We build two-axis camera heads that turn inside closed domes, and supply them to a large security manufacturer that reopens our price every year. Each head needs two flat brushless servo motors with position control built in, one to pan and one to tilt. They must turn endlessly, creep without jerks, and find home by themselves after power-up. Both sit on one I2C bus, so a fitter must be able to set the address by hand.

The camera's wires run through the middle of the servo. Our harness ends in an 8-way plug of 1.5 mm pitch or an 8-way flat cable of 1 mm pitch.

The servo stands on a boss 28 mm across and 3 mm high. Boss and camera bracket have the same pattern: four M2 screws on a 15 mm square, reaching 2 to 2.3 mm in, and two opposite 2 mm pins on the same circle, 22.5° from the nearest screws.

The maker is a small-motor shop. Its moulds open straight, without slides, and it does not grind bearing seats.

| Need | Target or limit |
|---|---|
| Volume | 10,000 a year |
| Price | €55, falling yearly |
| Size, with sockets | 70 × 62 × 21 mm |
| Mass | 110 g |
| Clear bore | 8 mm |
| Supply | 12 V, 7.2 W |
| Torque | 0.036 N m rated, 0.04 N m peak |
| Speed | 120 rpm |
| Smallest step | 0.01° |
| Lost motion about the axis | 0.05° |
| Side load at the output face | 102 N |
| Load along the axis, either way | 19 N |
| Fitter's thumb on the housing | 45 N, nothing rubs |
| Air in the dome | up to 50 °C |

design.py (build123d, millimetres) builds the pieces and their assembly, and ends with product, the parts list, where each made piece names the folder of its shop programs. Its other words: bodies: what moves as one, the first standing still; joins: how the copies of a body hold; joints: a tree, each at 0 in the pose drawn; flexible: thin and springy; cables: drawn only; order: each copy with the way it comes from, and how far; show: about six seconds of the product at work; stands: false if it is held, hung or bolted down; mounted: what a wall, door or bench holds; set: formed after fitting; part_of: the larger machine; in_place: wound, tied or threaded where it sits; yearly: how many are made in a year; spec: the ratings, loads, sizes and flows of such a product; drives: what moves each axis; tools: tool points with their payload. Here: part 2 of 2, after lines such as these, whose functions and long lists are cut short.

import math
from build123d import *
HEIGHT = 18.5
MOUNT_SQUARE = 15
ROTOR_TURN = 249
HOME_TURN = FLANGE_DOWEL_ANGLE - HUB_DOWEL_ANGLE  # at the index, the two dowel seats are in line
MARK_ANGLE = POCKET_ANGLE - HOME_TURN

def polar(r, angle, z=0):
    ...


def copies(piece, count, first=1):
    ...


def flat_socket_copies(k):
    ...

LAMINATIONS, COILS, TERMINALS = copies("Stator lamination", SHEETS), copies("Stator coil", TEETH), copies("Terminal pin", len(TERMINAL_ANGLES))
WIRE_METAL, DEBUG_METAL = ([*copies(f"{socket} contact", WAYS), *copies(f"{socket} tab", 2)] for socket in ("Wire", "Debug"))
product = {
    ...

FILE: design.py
    "order": [
        {"group": "board", "steps": [
            {"put": ["Controller board-1"]},
            *({"put": parts, "from": [0, 0, -1], "travel": 8} for parts in (
                [*copies("Inductor", 3), *copies("Inductor terminal", 6)], flat_socket_copies(1), ["Wire socket-1", *WIRE_METAL], ["Debug socket-1", "Debug flap-1", *DEBUG_METAL])),
            *({"put": parts, "from": [0, 0, 1], "travel": 10} for parts in (
                ["Position sensor-1"], flat_socket_copies(0), ["Capacitor base-1", "Capacitor-1", *copies("Capacitor lead", 2)], ["Header-1", *copies("Header pin", 3)])),
        ]},
        {"group": "stack", "steps": [
            {"put": LAMINATIONS[:1]},
            *({"put": [sheet], "from": [0, 0, 1], "travel": 5} for sheet in LAMINATIONS[1:]),
            {"put": ["Slot insulation-1"], "in_place": "poured"},  # sprayed on as powder and baked
        ]},
        {"group": "terminals", "steps": [
            {"put": ["Terminal ring-1"]},
            {"put": TERMINALS, "from": [0, 0, -1], "travel": 5},  # they stand in the ring's mould
        ]},
        {"group": "wound stator", "steps": [
            {"put": ["Stator carrier-1"]},
            {"put": ["@terminals"], "from": [0, 0, 1], "travel": 12},
            {"put": ["@stack"], "from": [0, 0, 1], "travel": 12},
            {"put": COILS, "in_place": "wound"},  # the winder wraps the ends round the pins; they are dip-soldered, and the winding is varnished
        ]},
        {"group": "rotor", "steps": [
            {"put": ["Rotor cup-1"]},
            {"put": ["Output hub-1"], "from": [0, 0, 1], "travel": 15},
            {"put": copies("Cup screw", 4), "from": [0, 0, -1], "travel": 15},
            {"put": ["Rotor magnet-1"], "from": [0, 0, -1], "travel": 10},  # bonded on a mandrel that centres it on the bearing seat and sets it just behind the recess
            {"put": ["Index magnet-1"], "from": polar(1, ROTOR_TURN + MARK_ANGLE), "travel": 5},
            {"put": ["Bearing outer ring-1", "Bearing inner ring-1"], "from": [0, 0, -1], "travel": 12},
            {"put": ["Encoder ring-1"], "from": [0, 0, -1], "travel": 10},  # its lines are all alike, so it needs no clocking
        ]},
        {"group": "cover", "steps": [
            {"put": ["Cover-1"]},
            {"put": ["Index sensor-1"], "from": [0, 0, -1], "travel": 15},
        ]},
        {"put": ["Spindle-1"]},
        {"put": ["@board"], "from": [0, 0, 1], "travel": 25},
        {"put": ["@wound stator"], "from": [0, 0, 1], "travel": 20},
        {"put": copies("Flange screw", 4), "from": [0, 0, -1], "travel": 12},  # then the four terminal pins are soldered from below
        {"put": ["@rotor"], "from": [0, 0, 1], "travel": 20},
        {"put": ["Wave washer-1"], "from": [0, 0, 1], "travel": 12},
        {"put": ["Bearing outer ring-2", "Bearing inner ring-2"], "from": [0, 0, 1], "travel": 10},
        {"put": ["Shim-1"], "from": [0, 0, 1], "travel": 6},
        {"put": ["Circlip-1"], "from": [0, 0, 1], "travel": 6},  # motor and encoder are tried now, while the rotor still comes off
        {"put": ["@cover"], "from": [0, 0, 1], "travel": 22},  # the pegs lead; they are staked, then the index sensor is soldered from below
        {"put": ["Jumper-1"], "from": [0, 0, 1], "travel": 15},
        # Each unit is calibrated against a reference encoder that is pinned to the two dowel seats: the controller stores
        # the home offset, the angle of the magnet's poles, and a map of the encoder ring's run-out and the cogging.
        {"put": ["Serial label-1"], "from": [0, 0, -1], "travel": 8},
    ],
    "show": [
        {"move": {"output": (HOME_TURN - ROTOR_TURN) % 360}, "seconds": 1.8, "steady": True},
        {"move": {"output": 200}, "seconds": 0.7},
        {"move": {"output": 245}, "seconds": 0.6},
        {"move": {"output": 0}, "seconds": 1.2},
        {"move": {"output": 1080}, "seconds": 1.5, "steady": True},
    ],
    "stands": False,
    "mounted": ["Spindle-1"],  # on a boss of the host, 30 across at most and 2 high at least: sockets and inductors stand higher than the flange
    "part_of": "pan-tilt camera head",
    "spec": {
        "size": [62, 56, 18.5],
        "grams": 96,
        "volts": 12,
        "watts": 7.2,
        "mates": [["Spindle-1", "M2"], ["Output hub-1", "M2"], ["Spindle-1", f"holes {MOUNT_SQUARE}"], ["Output hub-1", f"holes {MOUNT_SQUARE}"]],
        "loads": [
            {"on": "Output hub-1", "newtons": 102, "way": [1, 0, 0], "at": [0, 0, HEIGHT]},
            {"on": "Output hub-1", "newtons": 19, "way": [0, 0, -1], "at": [0, 0, HEIGHT]},
            {"on": "Output hub-1", "newtons": 19, "way": [0, 0, 1], "at": [0, 0, HEIGHT]},
        ],
    },
}
